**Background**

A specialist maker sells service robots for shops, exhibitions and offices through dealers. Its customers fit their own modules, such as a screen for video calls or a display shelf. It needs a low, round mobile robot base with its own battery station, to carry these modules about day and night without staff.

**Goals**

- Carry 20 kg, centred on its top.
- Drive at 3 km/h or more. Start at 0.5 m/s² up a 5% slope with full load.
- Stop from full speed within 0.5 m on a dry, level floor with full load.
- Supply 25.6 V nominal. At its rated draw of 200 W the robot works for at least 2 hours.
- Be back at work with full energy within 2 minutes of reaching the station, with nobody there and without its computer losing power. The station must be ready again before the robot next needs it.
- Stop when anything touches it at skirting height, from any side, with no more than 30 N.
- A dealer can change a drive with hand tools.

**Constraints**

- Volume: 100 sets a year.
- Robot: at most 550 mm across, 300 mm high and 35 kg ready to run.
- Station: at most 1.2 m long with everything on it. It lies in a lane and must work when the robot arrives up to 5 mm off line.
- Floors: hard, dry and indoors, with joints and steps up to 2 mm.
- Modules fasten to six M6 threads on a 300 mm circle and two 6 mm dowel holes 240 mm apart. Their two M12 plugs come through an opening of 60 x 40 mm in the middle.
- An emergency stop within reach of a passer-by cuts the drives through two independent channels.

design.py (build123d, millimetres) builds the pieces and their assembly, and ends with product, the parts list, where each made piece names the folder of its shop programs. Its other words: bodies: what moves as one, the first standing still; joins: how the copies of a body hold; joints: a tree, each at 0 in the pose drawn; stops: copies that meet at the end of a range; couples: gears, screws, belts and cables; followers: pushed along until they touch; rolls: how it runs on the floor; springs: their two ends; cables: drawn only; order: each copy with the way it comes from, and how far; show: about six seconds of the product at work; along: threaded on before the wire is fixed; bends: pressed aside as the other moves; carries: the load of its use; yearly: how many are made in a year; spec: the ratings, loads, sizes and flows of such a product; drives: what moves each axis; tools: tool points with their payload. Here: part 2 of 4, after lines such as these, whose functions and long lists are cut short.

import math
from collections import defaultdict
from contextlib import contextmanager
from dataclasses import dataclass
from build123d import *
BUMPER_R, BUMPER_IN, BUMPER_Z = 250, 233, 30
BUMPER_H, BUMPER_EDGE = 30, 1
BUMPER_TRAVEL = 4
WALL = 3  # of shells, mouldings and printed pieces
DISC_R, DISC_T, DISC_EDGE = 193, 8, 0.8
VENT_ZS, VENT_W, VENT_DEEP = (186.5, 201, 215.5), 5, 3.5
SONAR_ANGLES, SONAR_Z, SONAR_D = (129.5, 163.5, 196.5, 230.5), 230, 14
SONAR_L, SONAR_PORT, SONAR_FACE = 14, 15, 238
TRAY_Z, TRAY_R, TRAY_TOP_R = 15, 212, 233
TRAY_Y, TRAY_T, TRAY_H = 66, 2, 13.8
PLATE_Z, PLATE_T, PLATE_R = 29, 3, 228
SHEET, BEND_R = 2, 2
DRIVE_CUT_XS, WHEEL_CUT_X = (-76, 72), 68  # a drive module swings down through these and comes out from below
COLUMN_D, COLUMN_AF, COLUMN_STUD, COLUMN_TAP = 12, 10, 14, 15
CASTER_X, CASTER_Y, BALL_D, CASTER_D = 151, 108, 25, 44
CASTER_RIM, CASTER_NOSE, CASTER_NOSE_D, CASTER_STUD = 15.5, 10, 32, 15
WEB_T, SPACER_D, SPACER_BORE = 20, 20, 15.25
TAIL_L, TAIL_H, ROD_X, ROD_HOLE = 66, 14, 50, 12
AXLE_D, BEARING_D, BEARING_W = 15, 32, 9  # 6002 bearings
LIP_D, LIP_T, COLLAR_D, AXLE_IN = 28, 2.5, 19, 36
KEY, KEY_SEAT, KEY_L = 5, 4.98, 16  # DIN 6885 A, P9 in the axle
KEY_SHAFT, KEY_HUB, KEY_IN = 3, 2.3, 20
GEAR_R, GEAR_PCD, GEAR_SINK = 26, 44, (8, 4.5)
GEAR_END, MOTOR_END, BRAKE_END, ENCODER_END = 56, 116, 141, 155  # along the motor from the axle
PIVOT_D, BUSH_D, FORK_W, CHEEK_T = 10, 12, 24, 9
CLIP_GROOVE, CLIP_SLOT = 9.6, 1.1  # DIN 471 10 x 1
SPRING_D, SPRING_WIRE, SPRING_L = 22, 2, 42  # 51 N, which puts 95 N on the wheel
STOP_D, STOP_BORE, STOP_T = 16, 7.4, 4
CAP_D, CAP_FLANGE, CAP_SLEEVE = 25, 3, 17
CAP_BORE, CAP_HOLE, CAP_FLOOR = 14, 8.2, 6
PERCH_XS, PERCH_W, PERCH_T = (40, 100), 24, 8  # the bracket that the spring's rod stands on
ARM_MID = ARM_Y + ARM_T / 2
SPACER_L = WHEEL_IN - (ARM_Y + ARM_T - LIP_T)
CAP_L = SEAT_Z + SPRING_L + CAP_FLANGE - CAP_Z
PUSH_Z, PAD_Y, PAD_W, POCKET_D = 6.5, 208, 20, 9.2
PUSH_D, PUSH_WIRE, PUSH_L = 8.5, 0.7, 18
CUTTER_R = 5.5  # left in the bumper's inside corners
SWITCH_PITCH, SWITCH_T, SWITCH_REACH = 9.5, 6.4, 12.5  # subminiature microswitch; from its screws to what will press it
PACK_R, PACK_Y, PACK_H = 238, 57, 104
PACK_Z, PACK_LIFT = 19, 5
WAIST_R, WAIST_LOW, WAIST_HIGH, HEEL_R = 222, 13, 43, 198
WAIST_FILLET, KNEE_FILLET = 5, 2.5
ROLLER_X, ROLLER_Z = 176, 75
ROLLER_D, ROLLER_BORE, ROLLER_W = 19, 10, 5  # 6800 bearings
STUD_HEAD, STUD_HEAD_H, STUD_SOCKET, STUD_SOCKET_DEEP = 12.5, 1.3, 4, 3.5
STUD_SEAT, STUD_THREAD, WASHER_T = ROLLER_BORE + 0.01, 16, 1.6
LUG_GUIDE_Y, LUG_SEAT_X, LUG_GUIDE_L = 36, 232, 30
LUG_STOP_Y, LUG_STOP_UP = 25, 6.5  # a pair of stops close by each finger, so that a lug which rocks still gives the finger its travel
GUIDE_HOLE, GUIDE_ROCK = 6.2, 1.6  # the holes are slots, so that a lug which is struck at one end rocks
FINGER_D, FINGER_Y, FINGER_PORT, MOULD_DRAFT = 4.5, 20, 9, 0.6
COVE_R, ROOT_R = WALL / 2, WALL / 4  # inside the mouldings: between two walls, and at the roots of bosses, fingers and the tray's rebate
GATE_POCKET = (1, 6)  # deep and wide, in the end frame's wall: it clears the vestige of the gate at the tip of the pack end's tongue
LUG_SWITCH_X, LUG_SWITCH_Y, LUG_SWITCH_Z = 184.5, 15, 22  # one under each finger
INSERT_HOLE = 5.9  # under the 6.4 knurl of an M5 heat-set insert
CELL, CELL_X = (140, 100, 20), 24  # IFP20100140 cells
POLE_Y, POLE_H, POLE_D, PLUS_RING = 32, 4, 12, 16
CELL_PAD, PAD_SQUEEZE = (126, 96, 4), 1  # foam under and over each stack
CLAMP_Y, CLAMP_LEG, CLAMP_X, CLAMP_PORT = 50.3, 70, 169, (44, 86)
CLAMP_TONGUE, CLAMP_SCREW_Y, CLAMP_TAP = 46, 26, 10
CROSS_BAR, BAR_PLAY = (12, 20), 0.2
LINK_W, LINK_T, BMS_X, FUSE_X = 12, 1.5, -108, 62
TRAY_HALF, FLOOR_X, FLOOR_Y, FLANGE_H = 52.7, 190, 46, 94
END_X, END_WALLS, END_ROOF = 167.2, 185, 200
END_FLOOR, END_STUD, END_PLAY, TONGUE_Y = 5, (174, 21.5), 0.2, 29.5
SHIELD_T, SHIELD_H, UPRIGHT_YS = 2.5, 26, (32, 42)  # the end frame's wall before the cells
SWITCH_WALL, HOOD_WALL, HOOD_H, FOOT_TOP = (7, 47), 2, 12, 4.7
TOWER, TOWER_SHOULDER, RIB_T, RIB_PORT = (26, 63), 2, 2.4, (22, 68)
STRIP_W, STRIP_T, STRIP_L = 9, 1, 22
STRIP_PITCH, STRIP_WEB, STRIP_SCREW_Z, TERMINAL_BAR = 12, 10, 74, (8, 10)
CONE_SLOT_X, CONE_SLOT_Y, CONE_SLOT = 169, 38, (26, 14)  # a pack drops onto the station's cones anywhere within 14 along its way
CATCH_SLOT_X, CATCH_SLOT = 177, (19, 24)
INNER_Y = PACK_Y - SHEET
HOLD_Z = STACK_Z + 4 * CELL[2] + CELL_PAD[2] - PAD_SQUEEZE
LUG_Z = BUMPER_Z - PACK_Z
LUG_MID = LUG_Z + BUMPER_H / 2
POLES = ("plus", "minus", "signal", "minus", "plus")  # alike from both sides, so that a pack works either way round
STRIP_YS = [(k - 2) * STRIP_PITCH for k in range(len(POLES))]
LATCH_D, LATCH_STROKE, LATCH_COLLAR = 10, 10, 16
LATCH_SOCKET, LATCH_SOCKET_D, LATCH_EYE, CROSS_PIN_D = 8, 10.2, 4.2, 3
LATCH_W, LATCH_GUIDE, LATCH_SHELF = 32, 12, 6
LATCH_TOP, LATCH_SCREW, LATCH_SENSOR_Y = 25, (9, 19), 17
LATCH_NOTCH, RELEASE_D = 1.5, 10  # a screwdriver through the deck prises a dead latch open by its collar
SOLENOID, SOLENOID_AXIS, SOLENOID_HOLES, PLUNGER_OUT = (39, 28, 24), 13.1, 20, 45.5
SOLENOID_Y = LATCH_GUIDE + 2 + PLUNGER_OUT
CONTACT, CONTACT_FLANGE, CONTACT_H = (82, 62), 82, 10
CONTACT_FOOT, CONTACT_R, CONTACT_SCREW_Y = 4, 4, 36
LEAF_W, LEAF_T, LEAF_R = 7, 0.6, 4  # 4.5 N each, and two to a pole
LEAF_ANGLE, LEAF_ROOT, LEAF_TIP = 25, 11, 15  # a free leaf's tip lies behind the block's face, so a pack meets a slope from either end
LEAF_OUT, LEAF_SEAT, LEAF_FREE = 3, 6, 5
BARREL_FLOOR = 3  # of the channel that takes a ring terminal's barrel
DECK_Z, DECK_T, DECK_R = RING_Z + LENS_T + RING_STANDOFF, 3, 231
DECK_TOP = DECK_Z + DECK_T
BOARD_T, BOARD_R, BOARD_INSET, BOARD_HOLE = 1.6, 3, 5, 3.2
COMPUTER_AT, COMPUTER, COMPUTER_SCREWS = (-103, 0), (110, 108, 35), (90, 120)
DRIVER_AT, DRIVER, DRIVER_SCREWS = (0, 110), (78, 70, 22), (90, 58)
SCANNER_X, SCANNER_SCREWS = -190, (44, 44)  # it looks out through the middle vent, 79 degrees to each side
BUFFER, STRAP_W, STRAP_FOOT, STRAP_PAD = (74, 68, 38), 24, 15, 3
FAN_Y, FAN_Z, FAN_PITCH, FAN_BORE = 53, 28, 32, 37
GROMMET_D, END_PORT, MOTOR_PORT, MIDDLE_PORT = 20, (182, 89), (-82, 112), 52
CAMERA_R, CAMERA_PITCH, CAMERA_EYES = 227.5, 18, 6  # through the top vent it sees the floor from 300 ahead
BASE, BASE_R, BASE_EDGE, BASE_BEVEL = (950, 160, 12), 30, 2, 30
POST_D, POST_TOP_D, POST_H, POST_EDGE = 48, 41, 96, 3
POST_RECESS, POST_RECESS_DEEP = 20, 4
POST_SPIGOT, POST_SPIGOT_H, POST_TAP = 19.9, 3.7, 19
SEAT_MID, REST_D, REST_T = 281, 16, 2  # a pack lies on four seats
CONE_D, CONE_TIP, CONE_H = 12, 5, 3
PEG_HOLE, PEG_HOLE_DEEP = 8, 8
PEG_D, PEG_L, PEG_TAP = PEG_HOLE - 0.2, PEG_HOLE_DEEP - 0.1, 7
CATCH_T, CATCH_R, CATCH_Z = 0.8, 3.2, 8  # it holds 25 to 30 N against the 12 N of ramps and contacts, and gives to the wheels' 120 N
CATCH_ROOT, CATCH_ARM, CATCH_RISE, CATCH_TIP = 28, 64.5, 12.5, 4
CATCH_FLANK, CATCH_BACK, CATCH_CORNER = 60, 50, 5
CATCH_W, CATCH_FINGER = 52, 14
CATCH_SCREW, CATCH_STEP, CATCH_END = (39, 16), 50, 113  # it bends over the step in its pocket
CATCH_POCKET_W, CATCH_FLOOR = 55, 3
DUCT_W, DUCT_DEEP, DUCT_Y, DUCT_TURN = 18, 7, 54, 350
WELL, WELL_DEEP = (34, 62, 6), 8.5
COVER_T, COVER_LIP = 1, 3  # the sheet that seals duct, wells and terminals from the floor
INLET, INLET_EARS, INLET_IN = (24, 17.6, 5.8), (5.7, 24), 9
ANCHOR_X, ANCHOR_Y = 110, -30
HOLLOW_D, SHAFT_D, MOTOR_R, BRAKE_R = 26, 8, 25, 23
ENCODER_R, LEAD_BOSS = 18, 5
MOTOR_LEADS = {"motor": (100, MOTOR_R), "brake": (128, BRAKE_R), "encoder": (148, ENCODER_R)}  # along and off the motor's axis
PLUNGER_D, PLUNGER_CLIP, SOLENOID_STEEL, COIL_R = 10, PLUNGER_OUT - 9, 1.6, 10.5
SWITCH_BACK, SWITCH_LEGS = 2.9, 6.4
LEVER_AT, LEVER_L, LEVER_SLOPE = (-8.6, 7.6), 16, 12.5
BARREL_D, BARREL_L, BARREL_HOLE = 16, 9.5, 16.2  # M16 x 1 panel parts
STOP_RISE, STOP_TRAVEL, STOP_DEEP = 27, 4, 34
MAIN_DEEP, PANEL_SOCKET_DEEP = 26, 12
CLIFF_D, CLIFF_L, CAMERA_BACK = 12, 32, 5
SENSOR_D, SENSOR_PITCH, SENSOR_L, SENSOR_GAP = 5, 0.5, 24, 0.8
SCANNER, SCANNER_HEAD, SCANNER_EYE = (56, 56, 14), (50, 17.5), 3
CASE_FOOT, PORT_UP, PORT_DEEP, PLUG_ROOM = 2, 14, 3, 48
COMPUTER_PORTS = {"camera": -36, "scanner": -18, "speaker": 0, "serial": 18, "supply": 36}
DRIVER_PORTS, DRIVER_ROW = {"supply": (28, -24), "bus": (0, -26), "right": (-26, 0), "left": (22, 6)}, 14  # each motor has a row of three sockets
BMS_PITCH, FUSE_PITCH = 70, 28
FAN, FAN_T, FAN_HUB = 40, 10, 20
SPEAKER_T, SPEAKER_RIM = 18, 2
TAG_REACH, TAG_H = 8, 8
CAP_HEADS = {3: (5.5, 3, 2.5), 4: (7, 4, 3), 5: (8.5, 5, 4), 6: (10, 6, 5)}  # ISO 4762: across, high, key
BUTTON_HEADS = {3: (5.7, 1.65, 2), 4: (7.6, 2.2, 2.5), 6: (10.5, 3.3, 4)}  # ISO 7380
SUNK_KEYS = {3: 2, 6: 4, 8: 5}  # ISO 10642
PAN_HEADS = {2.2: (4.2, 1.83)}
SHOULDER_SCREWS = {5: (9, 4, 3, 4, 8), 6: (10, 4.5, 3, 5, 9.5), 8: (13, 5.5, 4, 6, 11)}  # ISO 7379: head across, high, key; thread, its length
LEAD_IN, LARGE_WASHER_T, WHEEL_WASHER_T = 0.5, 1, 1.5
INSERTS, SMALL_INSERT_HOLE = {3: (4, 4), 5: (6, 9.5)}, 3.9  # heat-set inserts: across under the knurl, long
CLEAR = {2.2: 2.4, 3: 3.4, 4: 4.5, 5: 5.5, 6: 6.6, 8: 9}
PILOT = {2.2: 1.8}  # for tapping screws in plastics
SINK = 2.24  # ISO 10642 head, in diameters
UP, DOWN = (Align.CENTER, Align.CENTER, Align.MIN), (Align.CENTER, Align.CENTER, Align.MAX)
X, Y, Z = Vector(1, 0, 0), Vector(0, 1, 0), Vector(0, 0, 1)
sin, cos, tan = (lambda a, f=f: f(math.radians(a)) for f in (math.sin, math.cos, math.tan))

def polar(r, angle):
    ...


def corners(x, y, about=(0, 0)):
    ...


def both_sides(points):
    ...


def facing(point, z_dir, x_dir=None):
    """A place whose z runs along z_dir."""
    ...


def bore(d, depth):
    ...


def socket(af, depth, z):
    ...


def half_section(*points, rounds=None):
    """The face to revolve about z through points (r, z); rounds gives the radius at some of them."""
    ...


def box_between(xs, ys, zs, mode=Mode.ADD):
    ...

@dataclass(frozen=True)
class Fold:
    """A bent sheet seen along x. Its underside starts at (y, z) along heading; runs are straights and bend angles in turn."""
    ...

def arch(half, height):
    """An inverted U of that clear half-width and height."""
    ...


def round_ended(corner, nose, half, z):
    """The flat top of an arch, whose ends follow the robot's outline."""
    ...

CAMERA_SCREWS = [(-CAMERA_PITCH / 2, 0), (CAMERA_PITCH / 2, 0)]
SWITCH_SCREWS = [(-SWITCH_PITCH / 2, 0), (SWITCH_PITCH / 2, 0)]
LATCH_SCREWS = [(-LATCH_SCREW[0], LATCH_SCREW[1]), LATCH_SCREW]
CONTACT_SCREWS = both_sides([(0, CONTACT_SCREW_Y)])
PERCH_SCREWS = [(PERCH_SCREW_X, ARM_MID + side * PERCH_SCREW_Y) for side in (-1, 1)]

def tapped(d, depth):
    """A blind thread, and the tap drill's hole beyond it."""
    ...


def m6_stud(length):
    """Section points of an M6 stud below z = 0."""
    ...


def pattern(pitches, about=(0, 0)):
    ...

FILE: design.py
PERCH_STEP = DRIVE_CUT_XS[1] - 0.3


def make_spring_bracket():
    """Screwed under the side plate, and flush with its top where it stands in the opening."""
    with BuildPart() as bracket:
        box_between(PERCH_XS, (-PERCH_W / 2, PERCH_W / 2), (-PERCH_T, 0))
        box_between((PERCH_STEP, PERCH_XS[1]), (-PERCH_W, PERCH_W), (-PLATE_T, 0), Mode.SUBTRACT)
        for d, points in ((6, [(ROD_X, 0)]), (CLEAR[3], [(x, y - ARM_MID) for x, y in PERCH_SCREWS])):
            with Locations(*points):
                bore(d, PERCH_T)
    return bracket.part


def make_spring_cap():
    with BuildPart() as cap:
        Cylinder(CAP_SLEEVE / 2, CAP_L, align=UP)
        chamfer(cap.edges().group_by(Axis.Z)[0], LEAD_IN)
        with Locations((0, 0, CAP_L)):
            Cylinder(CAP_D / 2, CAP_FLANGE, align=DOWN)
            CounterBoreHole(CAP_HOLE / 2, CAP_BORE / 2, CAP_L - CAP_FLOOR)
    return cap.part


def tube(outside, inside, length):
    with BuildPart() as ring:
        with BuildSketch():
            Circle(outside / 2)
            Circle(inside / 2, mode=Mode.SUBTRACT)
        extrude(amount=length)
    return ring.part


def make_wheel_spacer():
    return tube(SPACER_D, SPACER_BORE, SPACER_L)


def make_suspension_spring():
    return tube(SPRING_D, SPRING_D - 2 * SPRING_WIRE, SPRING_L)


def make_bumper_spring():
    return tube(PUSH_D, PUSH_D - 2 * PUSH_WIRE, PUSH_L)


def make_stop_washer():
    return tube(STOP_D, STOP_BORE, STOP_T)


# ======== Latch and contacts

LATCH_L, LATCH_BOTTOM = SOLENOID_Y + SOLENOID[0] / 2, -SOLENOID_AXIS - LATCH_SHELF
SOLENOID_SCREWS = [(0, SOLENOID_Y + side * SOLENOID_HOLES / 2) for side in (-1, 1)]


def make_latch_body():
    """About the pin's axis, y, at the tunnel's wall."""
    with BuildPart() as body:
        box_between((-LATCH_W / 2, LATCH_W / 2), (0, LATCH_L), (LATCH_BOTTOM, -SOLENOID_AXIS))
        box_between((-LATCH_W / 2, LATCH_W / 2), (0, LATCH_GUIDE), (LATCH_BOTTOM, LATCH_TOP))
        with Locations(facing((0, LATCH_GUIDE, 0), Y)):
            bore(LATCH_D, LATCH_GUIDE)
        with Locations(*[facing((x, LATCH_GUIDE, z), Y) for x, z in LATCH_SCREWS]):
            bore(CLEAR[4], LATCH_GUIDE)
        with Locations(*[(x, y, -SOLENOID_AXIS) for x, y in SOLENOID_SCREWS]):
            bore(CLEAR[3], LATCH_SHELF)
        with Locations((0, LATCH_SENSOR_Y, -SOLENOID_AXIS)):
            bore(SENSOR_D, LATCH_SHELF)
    return body.part


LATCH_PIN, LATCH_PIN_L, LATCH_COLLAR_L = LATCH_D - 0.08, LATCH_GUIDE + SHEET + LATCH_STROKE, LATCH_SOCKET + 2


def make_latch_pin():
    """The collar stops it on its guide, takes the solenoid's plunger and is what the sensor sees."""
    with BuildPart() as pin:
        Cylinder(LATCH_PIN / 2, LATCH_PIN_L, align=DOWN)
        chamfer(pin.edges().group_by(Axis.Z)[0], 1)
        Cylinder(LATCH_COLLAR / 2, LATCH_COLLAR_L, align=UP)
        chamfer(pin.edges().filter_by(GeomType.CIRCLE).group_by(SortBy.RADIUS)[-1].sort_by(Axis.Z)[0], LATCH_NOTCH)
        with Locations((0, 0, LATCH_COLLAR_L)):
            bore(LATCH_SOCKET_D, LATCH_SOCKET)
        with Locations(facing((LATCH_COLLAR / 2, 0, LATCH_COLLAR_L - LATCH_SOCKET + LATCH_EYE), X)):
            bore(CROSS_PIN_D, LATCH_COLLAR)
    return pin.part


LEAF_RISE = (LEAF_OUT + LEAF_SEAT - (2 * LEAF_R + LEAF_T) * (1 - cos(LEAF_ANGLE))) / sin(LEAF_ANGLE)
LEAF_START = -LEAF_ROOT - (2 * LEAF_R + LEAF_T) * sin(LEAF_ANGLE) - LEAF_RISE * cos(LEAF_ANGLE)
LEAF_FOLD = Fold((LEAF_START, -LEAF_SEAT - LEAF_T), 0, LEAF_T, LEAF_R, (LEAF_ROOT, LEAF_ANGLE, LEAF_RISE, -2 * LEAF_ANGLE, LEAF_TIP))
LEAF_SCREW = LEAF_START + 4.5


def make_contact_leaf():
    with BuildPart() as leaf:
        extrude(LEAF_FOLD.section(), amount=LEAF_W / 2, both=True)
        with Locations((0, LEAF_SCREW, -LEAF_SEAT)):
            bore(CLEAR[3], LEAF_T)
    return leaf.part


def make_contact_block():
    """Its face is z = 0; the leaves are screwed to brass inserts from behind and stand out through it."""
    with BuildPart() as block:
        with BuildSketch():
            RectangleRounded(*CONTACT, CONTACT_R)
        extrude(amount=-CONTACT_H)
        chamfer(block.edges().group_by(Axis.Z)[-1], 1)
        with BuildSketch(Plane.XY.offset(-CONTACT_H)):
            RectangleRounded(CONTACT[0], CONTACT_FLANGE, CONTACT_R)
        extrude(amount=CONTACT_FOOT)
        for y in STRIP_YS:
            ys = (y - LEAF_W / 2 - 0.3, y + LEAF_W / 2 + 0.3)
            box_between((LEAF_START + LEAF_ROOT - 0.5, LEAF_TIP + 5), ys, (-CONTACT_H, 0), Mode.SUBTRACT)
            box_between((-CONTACT[0] / 2, 0), ys, (-CONTACT_H, -LEAF_SEAT), Mode.SUBTRACT)
            box_between((-CONTACT[0] / 2, LEAF_START - 1), ys, (-CONTACT_H, -BARREL_FLOOR), Mode.SUBTRACT)
            with Locations(facing((LEAF_SCREW, y, -LEAF_SEAT), -Z)):
                bore(SMALL_INSERT_HOLE, INSERTS[3][1] + 0.8)
        with Locations(*[facing((x, y, -CONTACT_H), -Z) for x, y in CONTACT_SCREWS]):
            CounterSinkHole(CLEAR[3] / 2, SINK * 3 / 2, CONTACT_FOOT, 90)
    return block.part


# ======== Pack

def pack_section(across=0, inset=0, floor=0, top=PACK_H):
    """The pack's end profile, where a plane that far from its centre line cuts it."""
    reach = lambda r: math.sqrt((r - inset) ** 2 - across**2)
    heel = HEEL_R + (floor - inset / 2) * (WAIST_R - HEEL_R) / WAIST_LOW
    knee, waist, chin = (reach(WAIST_R), WAIST_LOW + inset / 2), (reach(WAIST_R), WAIST_HIGH + inset), (reach(PACK_R), WAIST_HIGH + inset + 0.3)
    return half_section((0, floor), (reach(heel), floor), knee, waist, chin, (reach(PACK_R), top), (0, top), rounds={knee: KNEE_FILLET, waist: WAIST_FILLET, chin: KNEE_FILLET})


COVER_FOLD = arch(INNER_Y, PACK_H - SHEET)
COVER_X = math.sqrt(PACK_R**2 - PACK_Y**2)


def tower_window():
    return RectangleRounded(TOWER[0] + 0.8, TOWER[1] + 0.8, 1)


def make_pack_cover():  # its outer cut edges are broken by EDGE_BREAK but not rounded
    with BuildPart() as cover:
        extrude(COVER_FOLD.section(), amount=COVER_X, both=True)
        with BuildSketch(Plane.XZ):
            add(Plane.XZ.to_local_coords(pack_section(PACK_Y)))
            mirror(about=Plane.YZ)
        extrude(amount=PACK_Y, both=True, mode=Mode.INTERSECT)
        extrude(round_ended(COVER_X, PACK_R, PACK_Y - SHEET - BEND_R, PACK_H), amount=SHEET, dir=-Z)
        with BuildSketch(Plane.XY.offset(PACK_H)):  # window for the contact strips
            tower_window()
        extrude(amount=-SHEET, mode=Mode.SUBTRACT)
        with Locations(*[facing((x, PACK_Y, ROLLER_Z), Y) for x in (-ROLLER_X, ROLLER_X)]):
            bore(CLEAR[6], 2 * PACK_Y)
    return cover.part


FLOOR_FOLD = Fold((-TRAY_HALF - SHEET, FLANGE_H), -90, SHEET, BEND_R, (FLANGE_H - SHEET - BEND_R, 90, 2 * (TRAY_HALF - BEND_R), 90, FLANGE_H - SHEET - BEND_R))
END_STUDS = corners(*END_STUD)


def floor_slots():
    """For the station's cones and its catch."""
    with BuildSketch() as slots:
        with Locations(*corners(CONE_SLOT_X, CONE_SLOT_Y)):
            RectangleRounded(*CONE_SLOT, 1)
        with Locations(*both_sides([(CATCH_SLOT_X, 0)])):
            RectangleRounded(*CATCH_SLOT, 1)
    return slots.sketch


def make_pack_tray():
    """Hangs on the cross bars by the windows in its walls, whose edges back the pack's ends; its underside's cut edges are broken by EDGE_BREAK."""
    with BuildPart() as tray:
        extrude(FLOOR_FOLD.section(), amount=END_WALLS, both=True)
        with Locations((-ROLLER_X, 0, HOLD_Z), (ROLLER_X, 0, HOLD_Z)):
            Box(CROSS_BAR[0] + 2 * BAR_PLAY, 2 * PACK_Y, CROSS_BAR[1] + 2 * BAR_PLAY, align=DOWN, mode=Mode.SUBTRACT)
        with BuildSketch():
            RectangleRounded(2 * FLOOR_X, 2 * FLOOR_Y, 2)
        extrude(amount=SHEET)
        with BuildSketch():
            tower_window()
            add(floor_slots())
            with Locations(*END_STUDS):
                Circle(3 / 2)  # M3 clinch studs
        extrude(amount=SHEET, mode=Mode.SUBTRACT)
    return tray.part


CROSS_BAR_L, BAR_TOP = 2 * INNER_Y - BAR_PLAY, HOLD_Z - ROLLER_Z
CLAMP_SCREWS = both_sides([(0, CLAMP_SCREW_Y)])


def make_cross_bar():
    """About the rollers' axis, y. It takes two roller studs and one end of the cell clamp."""
    with BuildPart() as bar:
        with Locations((0, 0, BAR_TOP)):
            Box(CROSS_BAR[0], CROSS_BAR_L, CROSS_BAR[1], align=DOWN)
        with Locations(*[facing((0, side * CROSS_BAR_L / 2, 0), side * Y) for side in (-1, 1)]):
            tapped(6, COLUMN_TAP)
        with Locations(*[(x, y, BAR_TOP) for x, y in CLAMP_SCREWS]):
            tapped(4, CLAMP_TAP)
    return bar.part


CLAMP_FOLD = arch(CLAMP_Y, CLAMP_LEG)
CLAMP_STUDS = [(x, side * pitch / 2) for x, pitch in ((BMS_X, BMS_PITCH), (FUSE_X, FUSE_PITCH)) for side in (-1, 1)]
CLAMP_HOLES = corners(ROLLER_X, CLAMP_SCREW_Y)


def make_cell_clamp():
    """Screwed down on the cross bars, it squeezes both stacks between their pads; its legs hold them sideways."""
    with BuildPart() as clamp:
        extrude(CLAMP_FOLD.section(), amount=CLAMP_X, both=True)
        with BuildSketch(Plane.XY.offset(CLAMP_LEG)):
            RectangleRounded(2 * ROLLER_X + CROSS_BAR[0], 2 * CLAMP_TONGUE, 2)
        extrude(amount=SHEET)
        with BuildSketch(Plane.XY.offset(CLAMP_LEG)):
            RectangleRounded(*CLAMP_PORT, 2)
            for d, points in ((3, CLAMP_STUDS), (CLEAR[4], CLAMP_HOLES)):
                with Locations(*points):
                    Circle(d / 2)
        extrude(amount=SHEET, mode=Mode.SUBTRACT)
    return clamp.part


LUG_GUIDES = [(y, LUG_MID) for y in (-LUG_GUIDE_Y, LUG_GUIDE_Y)]
END_SWITCHES = [Pos(LUG_SWITCH_X, y, LUG_SWITCH_Z) * Rot(0, 0, -90) for y in (-LUG_SWITCH_Y, LUG_SWITCH_Y)]
FINGER_X = LUG_SWITCH_X + SWITCH_REACH
END_TOP = PACK_H - SHEET - 0.1


def drafted(xs, half, zs, r):
    """A bar along x that narrows toward the pack's end, as the mould wants it."""
    with BuildPart() as bar:
        with BuildSketch(Plane.YZ.offset(xs[0])):
            with Locations((0, sum(zs) / 2)):
                RectangleRounded(2 * half, zs[1] - zs[0], r)
        extrude(amount=xs[1] - xs[0], taper=MOULD_DRAFT)
    return bar.part


def spigot(d, xs, y, z, mode=Mode.ADD):
    """A round boss or hole of diameter d at xs[0], which widens toward xs[1]."""
    length = abs(xs[1] - xs[0])
    with Locations(facing((xs[0], y, z), X * (xs[1] - xs[0]) / length)):
        Cone(d / 2, d / 2 + length * tan(MOULD_DRAFT), length, align=UP, mode=mode)


def roots(part, radius):
    """The edges round the bosses that stand on a curved wall at that radius."""
    wall = part.faces().sort_by_distance((radius, 0, LUG_MID))[0]
    return [edge for root in wall.inner_wires() for edge in root.edges()]


def floor_level(x):
    return END_FLOOR + (x - FLOOR_X) * tan(MOULD_DRAFT)


def side_profile(half, *points):
    with BuildPart() as prism:
        with BuildSketch(Plane.XZ):
            Polygon(*points, align=None)
        extrude(amount=half, both=True)
    return prism.part


def pack_end_body(inset=0):
    with BuildPart() as body:
        revolve(pack_section(inset=inset, floor=inset).rotate(Axis.Z, -45), Axis.Z, 90)
        add(drafted((END_WALLS, PACK_R + 1), INNER_Y - END_PLAY - inset, (floor_level(END_WALLS) if inset else -10, END_TOP - inset), BEND_R), mode=Mode.INTERSECT)
    return body.part


def pack_end_room():
    with BuildPart() as room:
        add(pack_end_body(WALL))
        fillet(room.edges().filter_by(GeomType.ELLIPSE), COVE_R)  # from roof and floor it runs on round both side walls
    return room.part


def end_opening():
    """The way for the driver to the switches' screws."""
    return side_profile(2 * PACK_Y, (END_WALLS, ROLLER_Z), (END_ROOF, PACK_H), (END_WALLS, PACK_H))


def tray_rebate():
    """Room for the end of the tray's floor; its rounded corners lie just outside the sheet."""
    with BuildPart() as rebate:
        box_between((END_X, FLOOR_X + ROOT_R), (-FLOOR_Y - ROOT_R, FLOOR_Y + ROOT_R), (-SHEET, SHEET))
        fillet(rebate.edges().filter_by(lambda edge: edge.center().X > END_X and edge.center().Z > -SHEET), ROOT_R)
    return rebate.part


def guide_holes():
    with BuildPart() as holes:
        for y, z in LUG_GUIDES:
            for d, length in ((GUIDE_HOLE, LUG_GUIDE_L), (POCKET_D, PUSH_L)):
                with BuildSketch(Plane.YZ.offset(LUG_SEAT_X - length)):
                    with Locations((y, z)):
                        SlotOverall(d + GUIDE_ROCK, d)
                extrude(amount=length, taper=-MOULD_DRAFT)
    return holes.part


def make_pack_end():
    with BuildPart() as end:
        add(pack_end_body())
        add([pack_end_room(), end_opening(), tray_rebate()], mode=Mode.SUBTRACT)
        add(side_profile(TONGUE_Y, (END_X, SHEET), (END_WALLS, SHEET), *[(x, floor_level(x)) for x in (END_WALLS, END_X)]))  # the tongue lies on the tray
        with BuildSketch():
            with Locations((CATCH_SLOT_X - CATCH_SLOT[0] / 2, 0)):  # notch over the catch's slot
                RectangleRounded(2 * CATCH_SLOT[0], CATCH_SLOT[1], 1)
            with Locations(*END_STUDS):
                Circle(CLEAR[3] / 2)
        extrude(amount=END_FLOOR, mode=Mode.SUBTRACT)
        for y, z in LUG_GUIDES:
            spigot(14.5, (LUG_SEAT_X - LUG_GUIDE_L, math.sqrt((WAIST_R - 0.2) ** 2 - (abs(y) + 7.5) ** 2)), y, z)
        fillet(roots(end, WAIST_R - WALL), ROOT_R)
        add(guide_holes(), mode=Mode.SUBTRACT)
        with Locations(*[facing((PACK_R, y, LUG_MID), X) for y in (-FINGER_Y, FINGER_Y)]):
            bore(FINGER_PORT, PACK_R - WAIST_R + 2 * WALL)
    return end.part


FRAME_DECK = END_FLOOR + SHIELD_T


def make_end_frame():
    """The stack's end plate. It shuts the floor's slots off from the cells and carries the lug's switches."""
    wall, tip = (END_X - END_PLAY - SHIELD_T, END_X - END_PLAY), FLOOR_X - 1
    low, hood = SHEET + END_PLAY, CATCH_SLOT[1] / 2
    with BuildPart() as frame:
        box_between(wall, (-FLOOR_Y - 1, FLOOR_Y + 1), (low, SHIELD_H))
        add(side_profile(TONGUE_Y, *[(x, floor_level(x)) for x in (wall[1], tip)], (tip, FRAME_DECK), (wall[1], FRAME_DECK)))
        for side in (-1, 1):
            ys = side * (TONGUE_Y + END_PLAY), side * (FLOOR_Y + 1)
            box_between((CONE_SLOT_X - CONE_SLOT[0] / 2 - HOOD_WALL, END_WALLS - END_PLAY), ys, (low, FOOT_TOP))
            box_between((wall[0], ROLLER_X - CROSS_BAR[0] / 2 - END_PLAY), [side * y for y in UPRIGHT_YS], (low, HOLD_Z - HOOD_WALL))  # it leans on the cross bar
        box_between((wall[1], tip), (-hood - HOOD_WALL, hood + HOOD_WALL), (END_FLOOR, HOOD_H))
        with Locations((LUG_SWITCH_X, 0, END_FLOOR)):
            Box(*SWITCH_WALL, LUG_SWITCH_Z - END_FLOOR, align=UP)
        box_between((wall[1], CATCH_SLOT_X + CATCH_SLOT[0] / 2), (-hood, hood), (0, HOOD_H - HOOD_WALL), Mode.SUBTRACT)
        extrude(floor_slots(), amount=CONE_H + 0.3, mode=Mode.SUBTRACT)
        with Locations((wall[1], END_STUD[1], 0)):
            Box(2 * GATE_POCKET[0], GATE_POCKET[1], END_FLOOR, align=UP, mode=Mode.SUBTRACT)
        with Locations(*[(x, y, FRAME_DECK) for x, y in END_STUDS]):
            bore(CLEAR[3], END_FLOOR)
        with Locations(*[at * Pos(p) for at in END_SWITCHES for p in SWITCH_SCREWS]):
            bore(PILOT[2.2], 7.5)
    return frame.part


def pack_lug_body(inset=0, corner=BUMPER_EDGE):
    with BuildPart() as body:
        with Locations((0, 0, LUG_Z)):
            Cylinder(BUMPER_R - inset, BUMPER_H, align=UP)
        add(drafted((WAIST_R, BUMPER_R + 1), PACK_Y - inset, (LUG_Z + inset, LUG_Z + BUMPER_H - inset), corner), mode=Mode.INTERSECT)
    return body.part


def pack_lug_room():
    with BuildPart() as room:
        add(pack_lug_body(WALL, BEND_R))
        fillet(room.faces().filter_by(GeomType.CYLINDER).sort_by(SortBy.AREA)[-1].edges(), COVE_R)
    return room.part


def make_pack_lug():
    with BuildPart() as lug:
        add(pack_lug_body())
        fillet(lug.faces().filter_by(GeomType.CYLINDER).sort_by(SortBy.AREA)[-1].edges(), 0.6)
        Cylinder(BUMPER_IN, 2 * PACK_H, mode=Mode.SUBTRACT)
        add(pack_lug_room(), mode=Mode.SUBTRACT)
        root = BUMPER_R - WALL / 2
        stop = math.sqrt(WAIST_R**2 - (LUG_STOP_Y - FINGER_D / 2) ** 2) + BUMPER_TRAVEL
        for x, y, up in ((FINGER_X, FINGER_Y, 0), (stop, LUG_STOP_Y, -LUG_STOP_UP), (stop, LUG_STOP_Y, LUG_STOP_UP)):  # the fingers press the switches, the stops meet the pack's end
            for side in (-1, 1):
                spigot(FINGER_D, (x, math.sqrt(root**2 - y**2)), side * y, LUG_MID + up)
        for y, z in LUG_GUIDES:
            spigot(11, (LUG_SEAT_X, math.sqrt(root**2 - y**2)), y, z)
            spigot(INSERT_HOLE, (LUG_SEAT_X + INSERTS[5][1] + 1.5, LUG_SEAT_X), y, z, Mode.SUBTRACT)
        fillet(roots(lug, BUMPER_R - WALL), ROOT_R)
    return lug.part


STRIP_FOLD = Fold((STRIP_L - STRIP_WEB - STRIP_T, STRIP_T), 180, STRIP_T, STRIP_T, (STRIP_L - 2 * STRIP_T, -90, PACK_H - 4 * STRIP_T, -90, STRIP_L - 2 * STRIP_T))


def make_pack_strip():  # one leg is the pack's top contact, the other its charging contact
    with BuildPart() as strip:
        extrude(STRIP_FOLD.section(), amount=STRIP_W / 2, both=True)
        with Locations(facing((0, -STRIP_WEB, STRIP_SCREW_Z), Y)):
            bore(CLEAR[3], STRIP_T)
    return strip.part


def make_pack_tower():
    """Carries the strips, with a rib between each two; its ends sit in the windows of tray and cover, and the ribs keep the stacks apart."""
    ribs = [y + STRIP_PITCH / 2 for y in STRIP_YS[:-1]]
    with BuildPart() as tower:
        with BuildSketch(Plane.XY, Plane.XY.offset(PACK_H - END_FLOOR)):
            RectangleRounded(*TOWER, 1)
        extrude(amount=END_FLOOR)
        with BuildSketch(*[Plane.XZ.offset(-y) for y in ribs]):
            with Locations((0, SHEET)):
                Rectangle(2 * CELL_X - 1, HOLD_Z - 2 * SHEET, align=(Align.CENTER, Align.MIN))
                Rectangle(TOWER[0] + 2 * TOWER_SHOULDER, END_TOP - SHEET, align=(Align.CENTER, Align.MIN))
            with Locations((TERMINAL_BAR[0] - STRIP_WEB, 2 * END_FLOOR)):
                RectangleRounded(*RIB_PORT, 3, align=Align.MIN, mode=Mode.SUBTRACT)
        extrude(amount=RIB_T / 2, both=True)
        for y in (ribs[0] - STRIP_PITCH, ribs[-1] + STRIP_PITCH):  # these shield the outer strips from the cells' poles
            box_between((-TOWER[0] / 2 - TOWER_SHOULDER, TERMINAL_BAR[0] - STRIP_WEB), (y - RIB_T / 2, y + RIB_T / 2), (SHEET, HOLD_Z - SHEET))
        with Locations((TERMINAL_BAR[0] / 2 - STRIP_WEB, 0, STRIP_SCREW_Z)):
            Box(TERMINAL_BAR[0], len(POLES) * STRIP_PITCH, TERMINAL_BAR[1])
        with BuildSketch(*[Plane.XZ.offset(-y) for y in STRIP_YS]):
            with Locations((-CELL_X, 0)):
                Rectangle(CELL_X + STRIP_L - STRIP_WEB - STRIP_T + 0.3, PACK_H, align=Align.MIN)
            with Locations((-STRIP_WEB, STRIP_T)):
                RectangleRounded(2 * CELL_X, PACK_H - 2 * STRIP_T, 1.5, align=Align.MIN, mode=Mode.SUBTRACT)
        extrude(amount=(STRIP_PITCH - RIB_T) / 2, both=True, mode=Mode.SUBTRACT)
        with Locations(*[facing((-STRIP_WEB, y, STRIP_SCREW_Z), -X) for y in STRIP_YS]):
            bore(SMALL_INSERT_HOLE, INSERTS[3][1] + 1.5)
    return tower.part


def make_cell_link():
    with BuildPart() as link:
        with BuildSketch():
            SlotCenterToCenter(CELL[2], LINK_W)
            with GridLocations(CELL[2], 0, 2, 1):
                Circle(CLEAR[4] / 2, mode=Mode.SUBTRACT)
        extrude(amount=LINK_T)
    return link.part


def make_cell_pad():
    with BuildPart() as pad:
        with BuildSketch():
            RectangleRounded(*CELL_PAD[:2], 3)
        extrude(amount=CELL_PAD[2])
    return pad.part


def make_roller_stud():
    with BuildPart() as stud:
        top = ROLLER_W + STUD_HEAD_H
        revolve(half_section(*m6_stud(STUD_THREAD), (STUD_SEAT / 2 - 0.3, 0), (STUD_SEAT / 2, 0.3), (STUD_SEAT / 2, ROLLER_W), (STUD_HEAD / 2, ROLLER_W),
                             (STUD_HEAD / 2, top - 0.6), (STUD_HEAD / 2 - 0.6, top), (0, top)), Axis.Z)
        socket(STUD_SOCKET, STUD_SOCKET_DEEP, top)
    return stud.part


# ======== Station

BAYS = both_sides([(SEAT_MID, 0)])

SEATS, CATCH_SCREWS = [p for bay in BAYS for p in corners(CONE_SLOT_X, CONE_SLOT_Y, bay)], corners(*CATCH_SCREW)
UNDER_SCREWS = {8: [(0, 0)], 3: SEATS}
BASE_TAPS = [(x + dx, dy) for x, _ in BAYS for dx, dy in CONTACT_SCREWS]
ANCHORS = [(x + side * ANCHOR_X, ANCHOR_Y) for x, _ in BAYS for side in (-1, 1)]
CONTACT_FACE = PACK_Z - PACK_LIFT - LEAF_OUT
POCKET_DEEP = CONTACT_FACE - CONTACT_H + CONTACT_FOOT
WELL_XS = [x - CONTACT[0] / 2 - WELL[0] / 2 + WELL[2] for x, _ in BAYS]
DUCT = [(WELL_XS[1], DUCT_Y), (DUCT_TURN, DUCT_Y), (DUCT_TURN + DUCT_Y, 0), (BASE[0] / 2, 0)]
INLET_X = BASE[0] / 2 - INLET_IN - INLET[0] / 2
EARS_X = INLET_X - (INLET[0] - INLET_EARS[0]) / 2


def block_window():
    return RectangleRounded(CONTACT[0] + 0.6, CONTACT[1] + 0.6, CONTACT_R)


def block_pocket():
    return RectangleRounded(CONTACT[0] + 0.6, CONTACT_FLANGE + 0.6, CONTACT_R)


def catch_pockets():
    """Each pocket's outline and the height of its floor."""
    return [(Pos(side * (start + CATCH_END) / 2, 0) * RectangleRounded(CATCH_END - start, CATCH_POCKET_W, CUTTER_R), floor)
            for start, floor in ((CATCH_ROOT - 1, CATCH_Z), (CATCH_STEP, CATCH_FLOOR)) for side in (-1, 1)]


def duct_outline(lip=0):
    """The leads' way under the plate, from a well beside each contact block to the inlet."""
    with BuildSketch() as duct:
        for a, b in [*zip(DUCT, DUCT[1:]), *[((x, 0), (x, DUCT_Y)) for x in WELL_XS]]:
            SlotCenterPoint((Vector(a) + Vector(b)) / 2, b, DUCT_W + 2 * lip)
    return duct.sketch


def wells():
    return [Pos(x, 0) * RectangleRounded(*WELL) for x in WELL_XS]


def ears_slot():
    return Pos(EARS_X, 0) * SlotCenterToCenter(INLET_EARS[1], INLET_EARS[0] + 0.3, rotation=90)


def cover_patches(play=0):
    """Under each bay's contact block and well."""
    lip, half = COVER_LIP - play, CONTACT_FLANGE / 2 + 0.5
    length, width = CONTACT[0] + WELL[0] - WELL[2] + 0.5 + 2 * lip, half + DUCT_Y + DUCT_W / 2 + 2 * lip
    return [Pos(x - WELL[0] / 2 - lip, -half - lip) * RectangleRounded(length, width, CUTTER_R - play, align=Align.MIN) for x in WELL_XS]


def cover_outline(play=0):
    """All that is milled from below, with a lip round it."""
    lip, patches = COVER_LIP - play, cover_patches(play)
    with BuildSketch() as outline:
        add([duct_outline(lip), *patches])
        with Locations((EARS_X, 0)):
            RectangleRounded(2 * INLET_EARS[0] + 2 * lip + 1, INLET_EARS[1] + INLET_EARS[0] + 2 * lip + 1, CUTTER_R - play)
    return outline.sketch


def make_duct_cover():  # bonded into the plate's underside with sealant
    outline = cover_outline(0.2)
    with BuildPart() as cover:
        with BuildSketch():
            add(outline)
            Rectangle(BASE[0], BASE[1], mode=Mode.INTERSECT)
        extrude(amount=COVER_T)
    return cover.part


def make_station_plate():
    pockets = catch_pockets()
    under = [(cover_outline(), COVER_T), (duct_outline(), DUCT_DEEP), (ears_slot(), DUCT_DEEP), *[(well, WELL_DEEP) for well in wells()]]
    with BuildPart() as plate:
        with BuildSketch():
            RectangleRounded(BASE[0], BASE[1], BASE_R)
        extrude(amount=BASE[2])
        rise = BASE[2] - BASE_EDGE
        chamfer(plate.edges().group_by(Axis.Z)[-1], rise / tan(BASE_BEVEL), rise, reference=plate.faces().sort_by(Axis.Z)[-1])
        for outline, depth in under:
            extrude(outline, amount=depth, mode=Mode.SUBTRACT)
        for outline, depth in ((block_pocket, POCKET_DEEP), (block_window, BASE[2])):
            with BuildSketch():
                with Locations(*BAYS):
                    outline()
            extrude(amount=depth, mode=Mode.SUBTRACT)
        for outline, floor in pockets:
            extrude(Pos(0, 0, floor) * outline, amount=BASE[2], mode=Mode.SUBTRACT)
        for points, d, depth in ((BASE_TAPS, 3, BASE[2]), (CATCH_SCREWS, 4, BASE[2]), (SEATS, PEG_HOLE, PEG_HOLE_DEEP), ([(0, 0)], POST_RECESS, POST_RECESS_DEEP)):
            with Locations(*[(x, y, BASE[2]) for x, y in points]):
                bore(d, depth)
        with Locations(*[(x, y, BASE[2]) for x, y in ANCHORS]):  # for floor anchors
            CounterSinkHole(CLEAR[6] / 2, SINK * 6 / 2, counter_sink_angle=90)
        for d, points in UNDER_SCREWS.items():
            with Locations(*[facing((x, y, 0), -Z) for x, y in points]):
                CounterSinkHole(CLEAR[d] / 2, SINK * d / 2, counter_sink_angle=90)
    return plate.part


def make_post():
    with BuildPart() as post:
        spigot, low, edge = POST_SPIGOT / 2, -POST_SPIGOT_H, (POST_TOP_D / 2, POST_H)
        revolve(half_section((0, low), (spigot - LEAD_IN, low), (spigot, low + LEAD_IN), (spigot, 0), (POST_D / 2, 0), edge, (0, POST_H), rounds={edge: POST_EDGE}), Axis.Z)
        with Locations(facing((0, 0, low), -Z)):
            tapped(8, POST_TAP)
    return post.part


def make_seat():
    """A pad with a cone, on a peg that a screw draws into the plate."""
    with BuildPart() as seat:
        peg, top = PEG_D / 2, REST_T + CONE_H
        revolve(half_section((0, -PEG_L), (peg - LEAD_IN, -PEG_L), (peg, LEAD_IN - PEG_L), (peg, 0), (REST_D / 2, 0), (REST_D / 2, REST_T),
                             (CONE_D / 2, REST_T), (CONE_TIP / 2, top), (0, top)), Axis.Z)
        with Locations(facing((0, 0, -PEG_L), -Z)):
            tapped(3, PEG_TAP)
    return seat.part


CATCH_FOLD = Fold((CATCH_ROOT, CATCH_Z), 0, CATCH_T, CATCH_R, (CATCH_ARM, CATCH_FLANK, CATCH_RISE, -CATCH_FLANK - CATCH_BACK, CATCH_TIP))


def make_station_catch():
    """Its finger reaches into a pack's middle slot and stays there when the rails lift it, until the latched pack is pulled over it."""
    shoulder = CATCH_ROOT + CATCH_ARM - CATCH_CORNER - 1
    with BuildPart() as catch:
        extrude(CATCH_FOLD.section(), amount=CATCH_FINGER / 2, both=True)
        with BuildSketch(Plane.XY.offset(CATCH_Z)):
            with Locations((0, CATCH_ROOT)):
                RectangleRounded(CATCH_W, shoulder - CATCH_ROOT, CATCH_CORNER, align=(Align.CENTER, Align.MIN))
        extrude(amount=CATCH_T)
        fillet(catch.edges().filter_by(Axis.Z).filter_by(lambda e: abs(abs(e.center().X) - CATCH_FINGER / 2) < 0.01), CATCH_CORNER)
        with Locations(*[(side * CATCH_SCREW[1], CATCH_SCREW[0], CATCH_Z + CATCH_T) for side in (-1, 1)]):
            bore(CLEAR[4], CATCH_T)
    return catch.part


# ======== Standard parts

def make_cap_screw(d, length):
    head, high, key = CAP_HEADS[d]
    with BuildPart() as screw:
        Cylinder(head / 2, high, align=UP)
        Cylinder(d / 2, length, align=DOWN)
        socket(key, 0.55 * high, high)
    return screw.part


def make_button_screw(d, length):
    head, high, key = BUTTON_HEADS[d]
    with BuildPart() as screw:
        revolve(half_section((0, -length), (d / 2, -length), (d / 2, 0), (head / 2, 0), (head / 2, 0.15 * high), (0.42 * head, 0.55 * high), (0.65 * key, high), (0, high)), Axis.Z)
        socket(key, 0.6 * high, high)
    return screw.part


def make_sunk_screw(d, length):
    with BuildPart() as screw:
        revolve(half_section((0, -length), (d / 2, -length), (d / 2, (1 - SINK) * d / 2), (SINK * d / 2, 0), (0, 0)), Axis.Z)
        socket(SUNK_KEYS[d], 0.4 * d, 0)
    return screw.part


def make_tapping_screw(d, length):
    head, high = PAN_HEADS[d]
    with BuildPart() as screw:
        revolve(half_section((0, -length), (0.1 * d, -length), (d / 2, 0.8 * d - length), (d / 2, 0), (head / 2, 0), (head / 2, 0.6 * high), (head / 3, high), (0, high)), Axis.Z)
        with Locations((0, 0, high), Location((0, 0, high), 90)):
            Box(0.55 * head, 0.12 * head, high / 2, align=DOWN, mode=Mode.SUBTRACT)
    return screw.part


def make_shoulder_screw(d, length):
    head, high, key, thread, thread_l = SHOULDER_SCREWS[d]
    with BuildPart() as screw:
        Cylinder(head / 2, high, align=UP)
        Cylinder(d / 2, length, align=DOWN)
        Cylinder(thread / 2, length + thread_l, align=DOWN)
        socket(key, 0.6 * high, high)
    return screw.part


def hexagon(af, high, z=0):
    with BuildSketch(Plane.XY.offset(z)) as flats:
        RegularPolygon(af / 2, 6, major_radius=False)
    extrude(flats.sketch, amount=high)


def make_nut(d, af, high, collar=0):
    with BuildPart() as nut:
        hexagon(af, high - collar)
        Cylinder(0.47 * af, high, align=UP)
        Hole(d / 2)
    return nut.part


def make_standoff(d, af, length, stud, depth):
    with BuildPart() as standoff:
        hexagon(af, length)
        Cylinder(d / 2, stud, align=DOWN)
        with Locations((0, 0, length)):
            bore(d, depth)
    return standoff.part


def make_clinch_stud(length):
    with BuildPart() as stud:
        Cylinder(3 / 2, length, align=UP)
    return stud.part


def make_insert(d):
    across, length = INSERTS[d]
    with BuildPart() as insert:
        Cylinder(across / 2, length, align=DOWN)
        Hole(d / 2)
    return insert.part


def make_key():
    with BuildPart() as key:
        with BuildSketch():
            SlotOverall(KEY_L, KEY)
        extrude(amount=KEY)
    return key.part


def make_bush():
    with BuildPart() as bush:
        Cylinder(18 / 2, 1, align=UP)
        Cylinder(BUSH_D / 2, 9, align=DOWN)
        Hole(PIVOT_D / 2 + 0.01)
    return bush.part


def make_circlip():
    with BuildPart() as clip:
        with BuildSketch():
            with Locations((0.35, 0)):
                Circle(6.25)
            with Locations((-6.2, -2), (-6.2, 2)):
                Circle(1.8)
                Circle(0.75, mode=Mode.SUBTRACT)
            Circle(CLIP_GROOVE / 2, mode=Mode.SUBTRACT)
            Rectangle(10, 0.8, align=(Align.MAX, Align.CENTER), mode=Mode.SUBTRACT)
        extrude(amount=1)
    return clip.part


def make_spring_pin():
    with BuildPart() as pin:
        Cylinder(CROSS_PIN_D / 2, LATCH_COLLAR)
        Hole(0.9)
        Box(3, 0.4, LATCH_COLLAR, align=(Align.MIN, Align.CENTER, Align.CENTER), mode=Mode.SUBTRACT)
    return pin.part


def make_grommet():
    with BuildPart() as grommet:
        wall, inside, top = GROMMET_D / 2 - 0.05, GROMMET_D / 2 - 1.2, DECK_T + 1.5
        revolve(half_section((inside, -2.5), (wall - 0.3, -2.5), (wall + 0.5, 0), (wall, 0), (wall, DECK_T), (wall + 2, DECK_T), (wall + 2, top), (inside, top)), Axis.Z)
        with Locations(*[Location((0, 0, DECK_T), 30 * k) for k in range(6)]):
            Box(2 * GROMMET_D, 1.2, 2 * DECK_T, align=DOWN, mode=Mode.SUBTRACT)
    return grommet.part


# ======== Bought units

ALONG_MOTOR = facing((0, 0, -GEAR_R), X)


def motor_ring(r, start, end, inside=0, mode=Mode.ADD):
    """A ring about the motor's axis."""
    revolve(half_section((inside, start), (r, start), (r, end), (inside, end)).moved(ALONG_MOTOR), Axis((0, 0, -GEAR_R), X), mode=mode)


def lead_boss(name):
    along, off = MOTOR_LEADS[name]
    with Locations(facing((along, off + LEAD_BOSS, -GEAR_R), Y)):
        Cylinder(5, LEAD_BOSS + 1, align=DOWN)


def make_gearbox():
    with BuildPart() as gearbox:
        Cylinder(GEAR_R, 2 * GEAR_R, align=DOWN)
        Cylinder(BEARING_D / 2 - 0.01, LIP_T, align=UP)
        motor_ring(MOTOR_R, 10, GEAR_END)
        Hole(HOLLOW_D / 2 + 0.1)
        motor_ring(SHAFT_D / 2 + 0.1, 0, GEAR_END, mode=Mode.SUBTRACT)
        with Locations(*[polar(GEAR_PCD / 2, 45 + 90 * k) for k in range(4)]):
            bore(4, 10)
    return gearbox.part


def make_gearbox_output():
    with BuildPart() as hollow:
        Cylinder(HOLLOW_D / 2, 2 * GEAR_R, align=DOWN)
        Hole(AXLE_D / 2)
        box_between((-KEY / 2, KEY / 2), (0, AXLE_D / 2 + KEY_HUB), (-2 * GEAR_R, 0), Mode.SUBTRACT)
    return hollow.part


def make_motor_stator():
    with BuildPart() as stator:
        motor_ring(MOTOR_R, GEAR_END, MOTOR_END, SHAFT_D / 2 + 0.1)
        motor_ring(13.5, GEAR_END + 9, MOTOR_END - 9, mode=Mode.SUBTRACT)
        with Locations(facing((GEAR_END + 3, 0, -GEAR_R), X)):  # ball bearing's seat at the gearbox end
            Cylinder(8, 7, align=UP, mode=Mode.SUBTRACT)
        lead_boss("motor")
    return stator.part


def make_motor_rotor():
    with BuildPart() as rotor:
        motor_ring(SHAFT_D / 2, HOLLOW_D / 2 + 1, ENCODER_END - 4)
        motor_ring(13, GEAR_END + 11, MOTOR_END - 11)
        motor_ring(BRAKE_R - 4, MOTOR_END + 2, MOTOR_END + 5)  # brake disc
        motor_ring(ENCODER_R - 5, BRAKE_END + 4, BRAKE_END + 5)  # code disc
    return rotor.part


def make_motor_brake():
    with BuildPart() as brake:
        motor_ring(BRAKE_R, MOTOR_END, BRAKE_END, SHAFT_D / 2 + 0.5)
        motor_ring(BRAKE_R - 3, MOTOR_END, MOTOR_END + 5.2, mode=Mode.SUBTRACT)
        lead_boss("brake")
    return brake.part


def make_motor_encoder():
    with BuildPart() as encoder:
        motor_ring(ENCODER_R, BRAKE_END, ENCODER_END)
        motor_ring(ENCODER_R - 2, BRAKE_END, ENCODER_END - 2, mode=Mode.SUBTRACT)
        lead_boss("encoder")
    return encoder.part


def make_caster_cup():
    with BuildPart() as cup_:
        revolve(half_section((0, CASTER_NOSE), (CASTER_NOSE_D / 2, CASTER_NOSE), (CASTER_D / 2, CASTER_RIM), (CASTER_D / 2, PLATE_Z), (4, PLATE_Z),
                             (4, PLATE_Z + CASTER_STUD), (0, PLATE_Z + CASTER_STUD)), Axis.Z)
        with Locations((0, 0, BALL_D / 2)):
            Sphere(BALL_D / 2 + 0.05, mode=Mode.SUBTRACT)
    return cup_.part


def make_caster_ball():
    with BuildPart() as ball:
        Sphere(BALL_D / 2)
    return ball.part


def make_cliff_sensor():
    """Its collar bears on the side plate from below."""
    with BuildPart() as sensor:
        Cylinder(CLIFF_D / 2, CLIFF_L, align=UP)
        Cylinder(15 / 2, 4, align=DOWN)
        Cylinder(11 / 2, PLATE_Z - TRAY_Z - TRAY_T - 1, align=DOWN)
    return sensor.part


def make_latch_sensor():
    with BuildPart() as sensor:
        Cylinder(SENSOR_D / 2, SENSOR_L, align=DOWN)
        chamfer(sensor.edges().group_by(Axis.Z)[-1], 0.4)
    return sensor.part


ALONG_PLUNGER = facing((0, 0, SOLENOID_AXIS), X)


def make_solenoid():
    length, wide, high = SOLENOID
    with BuildPart() as solenoid:
        Box(length, wide, high, align=UP)
        with Locations((0, 0, SOLENOID_STEEL)):
            Box(length - 2 * SOLENOID_STEEL, wide, high, align=UP, mode=Mode.SUBTRACT)
        with Locations((-SOLENOID_HOLES / 2, 0, SOLENOID_STEEL), (SOLENOID_HOLES / 2, 0, SOLENOID_STEEL)):
            bore(3, SOLENOID_STEEL)
        with Locations(ALONG_PLUNGER):
            Cylinder(COIL_R, length - 1)
            Hole(1.6)
            with Locations((0, 0, length / 2)):
                bore(PLUNGER_D + 0.2, 0.7 * length)
    return solenoid.part


def make_plunger():
    """Switched off."""
    inner = LATCH_STROKE - 0.2 * SOLENOID[0]
    with BuildPart() as plunger:
        with Locations(ALONG_PLUNGER * Pos(0, 0, inner)):
            Cylinder(PLUNGER_D / 2, PLUNGER_OUT - inner, align=UP)
            Cylinder(1.5, inner + SOLENOID[0] / 2 + 1, align=DOWN)
        with Locations(ALONG_PLUNGER * Pos(0, 0, PLUNGER_CLIP)):
            Cylinder(6.6, 0.6, align=UP)
        with Locations(facing((PLUNGER_OUT - LATCH_EYE, PLUNGER_D / 2, SOLENOID_AXIS), Y)):
            bore(CROSS_PIN_D, PLUNGER_D)
    return plunger.part


def make_microswitch():
    with BuildPart() as switch:
        box_between((-9.9, 9.9), (-SWITCH_BACK, 7.3), (0, SWITCH_T))
        with Locations(*[(x, -SWITCH_BACK, SWITCH_T / 2) for x in (-8.1, 0, 8.1)]):
            Box(0.5, SWITCH_LEGS, 2.8, align=(Align.CENTER, Align.MAX, Align.CENTER))
        with Locations(*SWITCH_SCREWS):
            Hole(2.35 / 2, 2 * SWITCH_T)
    return switch.part


def make_switch_lever():
    with BuildPart() as lever:
        with BuildSketch(Plane.XY.offset(SWITCH_T / 2)):
            with Locations(Location(LEVER_AT, LEVER_SLOPE)):
                Rectangle(LEVER_L, 0.3, align=(Align.MIN, Align.CENTER))
            with Locations(LEVER_AT):
                Circle(0.3)
        extrude(amount=1.8, both=True)
    return lever.part


def make_sonar():
    with BuildPart() as sonar:
        Cylinder(SONAR_D / 2, SONAR_L, align=DOWN)
        bore(SONAR_D - 3, 0.5)
        with Locations((0, 0), *[polar(3.5, 60 * k) for k in range(6)]):  # the openings of its face
            bore(2, 1.5)
    return sonar.part


def make_camera():
    with BuildPart() as camera:
        Box(CAMERA_PITCH + 6, 14, BOARD_T, align=DOWN)
        Box(CAMERA_EYES + VENT_W, 8, 4, align=UP)
        with GridLocations(CAMERA_EYES, 0, 2, 1):  # lens and infrared emitter
            Cylinder(VENT_W / 2 - 0.3, 9, align=UP)
        Box(8, 8, CAMERA_BACK, align=DOWN)
        with Locations(*CAMERA_SCREWS):
            bore(CLEAR[2.2], BOARD_T)
    return camera.part


def panel_barrel(collar_d, collar_h, deep):
    """A collar before the panel, and an M16 x 1 barrel through it."""
    Cylinder(collar_d / 2, collar_h, align=UP)
    Cylinder(BARREL_D / 2, BARREL_L, align=DOWN)
    Cylinder(14 / 2, deep, align=DOWN)


def make_stop_body():
    with BuildPart() as body:
        panel_barrel(20, 5, STOP_DEEP)
        with Locations((0, 0, 5)):
            bore(13.4, 5)
    return body.part


def make_stop_head():
    with BuildPart() as head:
        with Locations((0, 0, STOP_RISE)):
            Cylinder(15, 14, align=DOWN)
            fillet(head.edges().group_by(Axis.Z)[-1], 4)
            Cylinder(6.6, STOP_RISE - 4, align=DOWN)
    return head.part


def make_main_switch():
    with BuildPart() as switch:
        panel_barrel(18, 1.5, MAIN_DEEP)
        with Locations((0, 0, 1.5)):
            bore(12, 0.3)
    return switch.part


def make_panel_socket():
    with BuildPart() as socket_:
        panel_barrel(19, 2, PANEL_SOCKET_DEEP)
        Cylinder(14 / 2, DISC_T - 0.5, align=UP)
        with Locations((0, 0, DISC_T - 0.5)):
            bore(12, 6)
    return socket_.part


def make_scanner_base():
    with BuildPart() as base:
        with BuildSketch():
            RectangleRounded(*SCANNER[:2], 6)
        extrude(amount=SCANNER[2])
        with Locations(*[facing((x, y, 0), -Z) for x, y in pattern(SCANNER_SCREWS)]):
            bore(3, 6)
        with Locations((0, 0, SCANNER[2])):
            bore(20.2, 8)
    return base.part


def make_scanner_head():
    with BuildPart() as head:
        with Locations((0, 0, SCANNER[2] + 0.5)):
            Cylinder(SCANNER_HEAD[0] / 2, SCANNER_HEAD[1], align=UP)
            Cylinder(10, 8.4, align=DOWN)
        with Locations(*[facing((-SCANNER_HEAD[0] / 2, y, VENT_ZS[1] - DECK_TOP), -X) for y in (-SCANNER_EYE, SCANNER_EYE)]):  # emitter and receiver
            bore(SCANNER_EYE, 5)
    return head.part


def flanged_case(size, flange, screws):
    """A case on a base plate that is screwed down."""
    with BuildSketch() as base:
        RectangleRounded(*flange, 3)
        with Locations(*screws):
            Circle(CLEAR[3] / 2, mode=Mode.SUBTRACT)
    extrude(base.sketch, amount=CASE_FOOT)
    with BuildSketch() as plan:
        RectangleRounded(*size[:2], 3)
    extrude(plan.sketch, amount=size[2])


def make_computer():
    with BuildPart() as computer:
        flanged_case(COMPUTER, (COMPUTER[0], COMPUTER_SCREWS[1] + 10), pattern(COMPUTER_SCREWS))
        with Locations((0, 0, COMPUTER[2])):
            with GridLocations(0, 8, 1, 12):  # cooling fins
                Box(COMPUTER[0], 5, 6, align=DOWN, mode=Mode.SUBTRACT)
        with Locations(*[facing((x, COMPUTER[1] / 2, PORT_UP), Y) for x in COMPUTER_PORTS.values()]):
            Box(13, 6, PORT_DEEP, align=DOWN, mode=Mode.SUBTRACT)
    return computer.part


def driver_socket(name, k=0):
    x, y = DRIVER_PORTS[name]
    return x, y + k * DRIVER_ROW


def make_motor_driver():
    with BuildPart() as driver:
        flanged_case(DRIVER, (DRIVER_SCREWS[0] + 10, DRIVER[1]), pattern(DRIVER_SCREWS))
        sockets = [driver_socket("supply"), driver_socket("bus")] + [driver_socket(side, k) for side in ("right", "left") for k in (-1, 0, 1)]
        with Locations(*[(x, y, DRIVER[2]) for x, y in sockets]):
            Box(14, 8, PORT_DEEP, align=DOWN, mode=Mode.SUBTRACT)
    return driver.part


def eared_case(size, pitch):
    with BuildPart() as unit:
        flanged_case(size, (size[0], pitch + 8), both_sides([(0, pitch / 2)]))
    return unit.part


def make_buffer_battery():
    with BuildPart() as battery:
        with BuildSketch():
            RectangleRounded(*BUFFER[:2], 4)
        extrude(amount=BUFFER[2])
    return battery.part


def make_inlet():
    with BuildPart() as inlet:
        Box(*INLET, align=UP)
        with Locations((EARS_X - INLET_X, 0)):
            Box(*INLET_EARS, INLET[2], align=UP)
        with Locations(facing((INLET[0] / 2, 0, INLET[2] / 2), X)):
            Box(INLET[1] - 2, INLET[2] - 2, 8, align=DOWN, mode=Mode.SUBTRACT)
    return inlet.part


def square_frame(thick):
    with BuildSketch() as plan:
        RectangleRounded(FAN, FAN, 3)
        with Locations(*pattern((FAN_PITCH, FAN_PITCH))):
            Circle(3.5 / 2, mode=Mode.SUBTRACT)
    extrude(plan.sketch, amount=thick)


def make_fan_frame():
    with BuildPart() as frame:
        square_frame(FAN_T)
        Hole(FAN_BORE / 2 + 0.5, 2 * FAN_T)
        with Locations((0, 0, FAN_T)):
            Cylinder(FAN_HUB / 2, 1.5, align=DOWN)
            Box(FAN - 1, 2, 1.5, align=DOWN)
            Box(2, FAN - 1, 1.5, align=DOWN)
            Cylinder(3, FAN_T - 3, align=DOWN)
    return frame.part


def make_fan_rotor():
    with BuildPart() as rotor:
        with Locations((0, 0, 1)):
            Cylinder(FAN_HUB / 2, FAN_T - 3, align=UP)
        with Locations(*[Rot(0, 0, 360 * k / 7) * Pos(FAN_HUB / 2 + 3.5, 0, FAN_T / 2 - 0.5) * Rot(40, 0, 0) for k in range(7)]):
            Box(9, 8, 0.8)
        with Locations((0, 0, FAN_T)):
            bore(6.2, FAN_T - 2.9)
    return rotor.part


def make_speaker():
    with BuildPart() as speaker:
        square_frame(SPEAKER_RIM)
        revolve(half_section((0, SPEAKER_RIM), (17, SPEAKER_RIM), (12, 9), (12, SPEAKER_T), (0, SPEAKER_T)), Axis.Z)
        Cone(16, 5, 6, align=UP, mode=Mode.SUBTRACT)
    return speaker.part


def make_cell():
    """Its poles face -x; the plus pole, with a ring round it, is the one at +y."""
    with BuildPart() as cell:
        Box(*CELL, align=(Align.MIN, Align.CENTER, Align.CENTER))
        fillet(cell.edges().filter_by(Axis.X), 2)
        with Locations(facing((0, POLE_Y, 0), -X)):
            Cylinder(PLUS_RING / 2, 0.4, align=UP)
        with Locations(*[facing((-POLE_H, y, 0), -X) for y in (-POLE_Y, POLE_Y)]):
            Cylinder(POLE_D / 2, POLE_H, align=DOWN)
            bore(4, 6)
    return cell.part


def make_cable_tag():
    with BuildPart() as tag:
        with BuildSketch():
            with Locations((TAG_REACH / 2, 0)):
                SlotCenterToCenter(TAG_REACH, 8)
            Circle(4.3 / 2, mode=Mode.SUBTRACT)
        extrude(amount=LINK_T)
        with Locations((TAG_REACH, 0)):
            Cylinder(2.5, TAG_H, align=UP)
    return tag.part
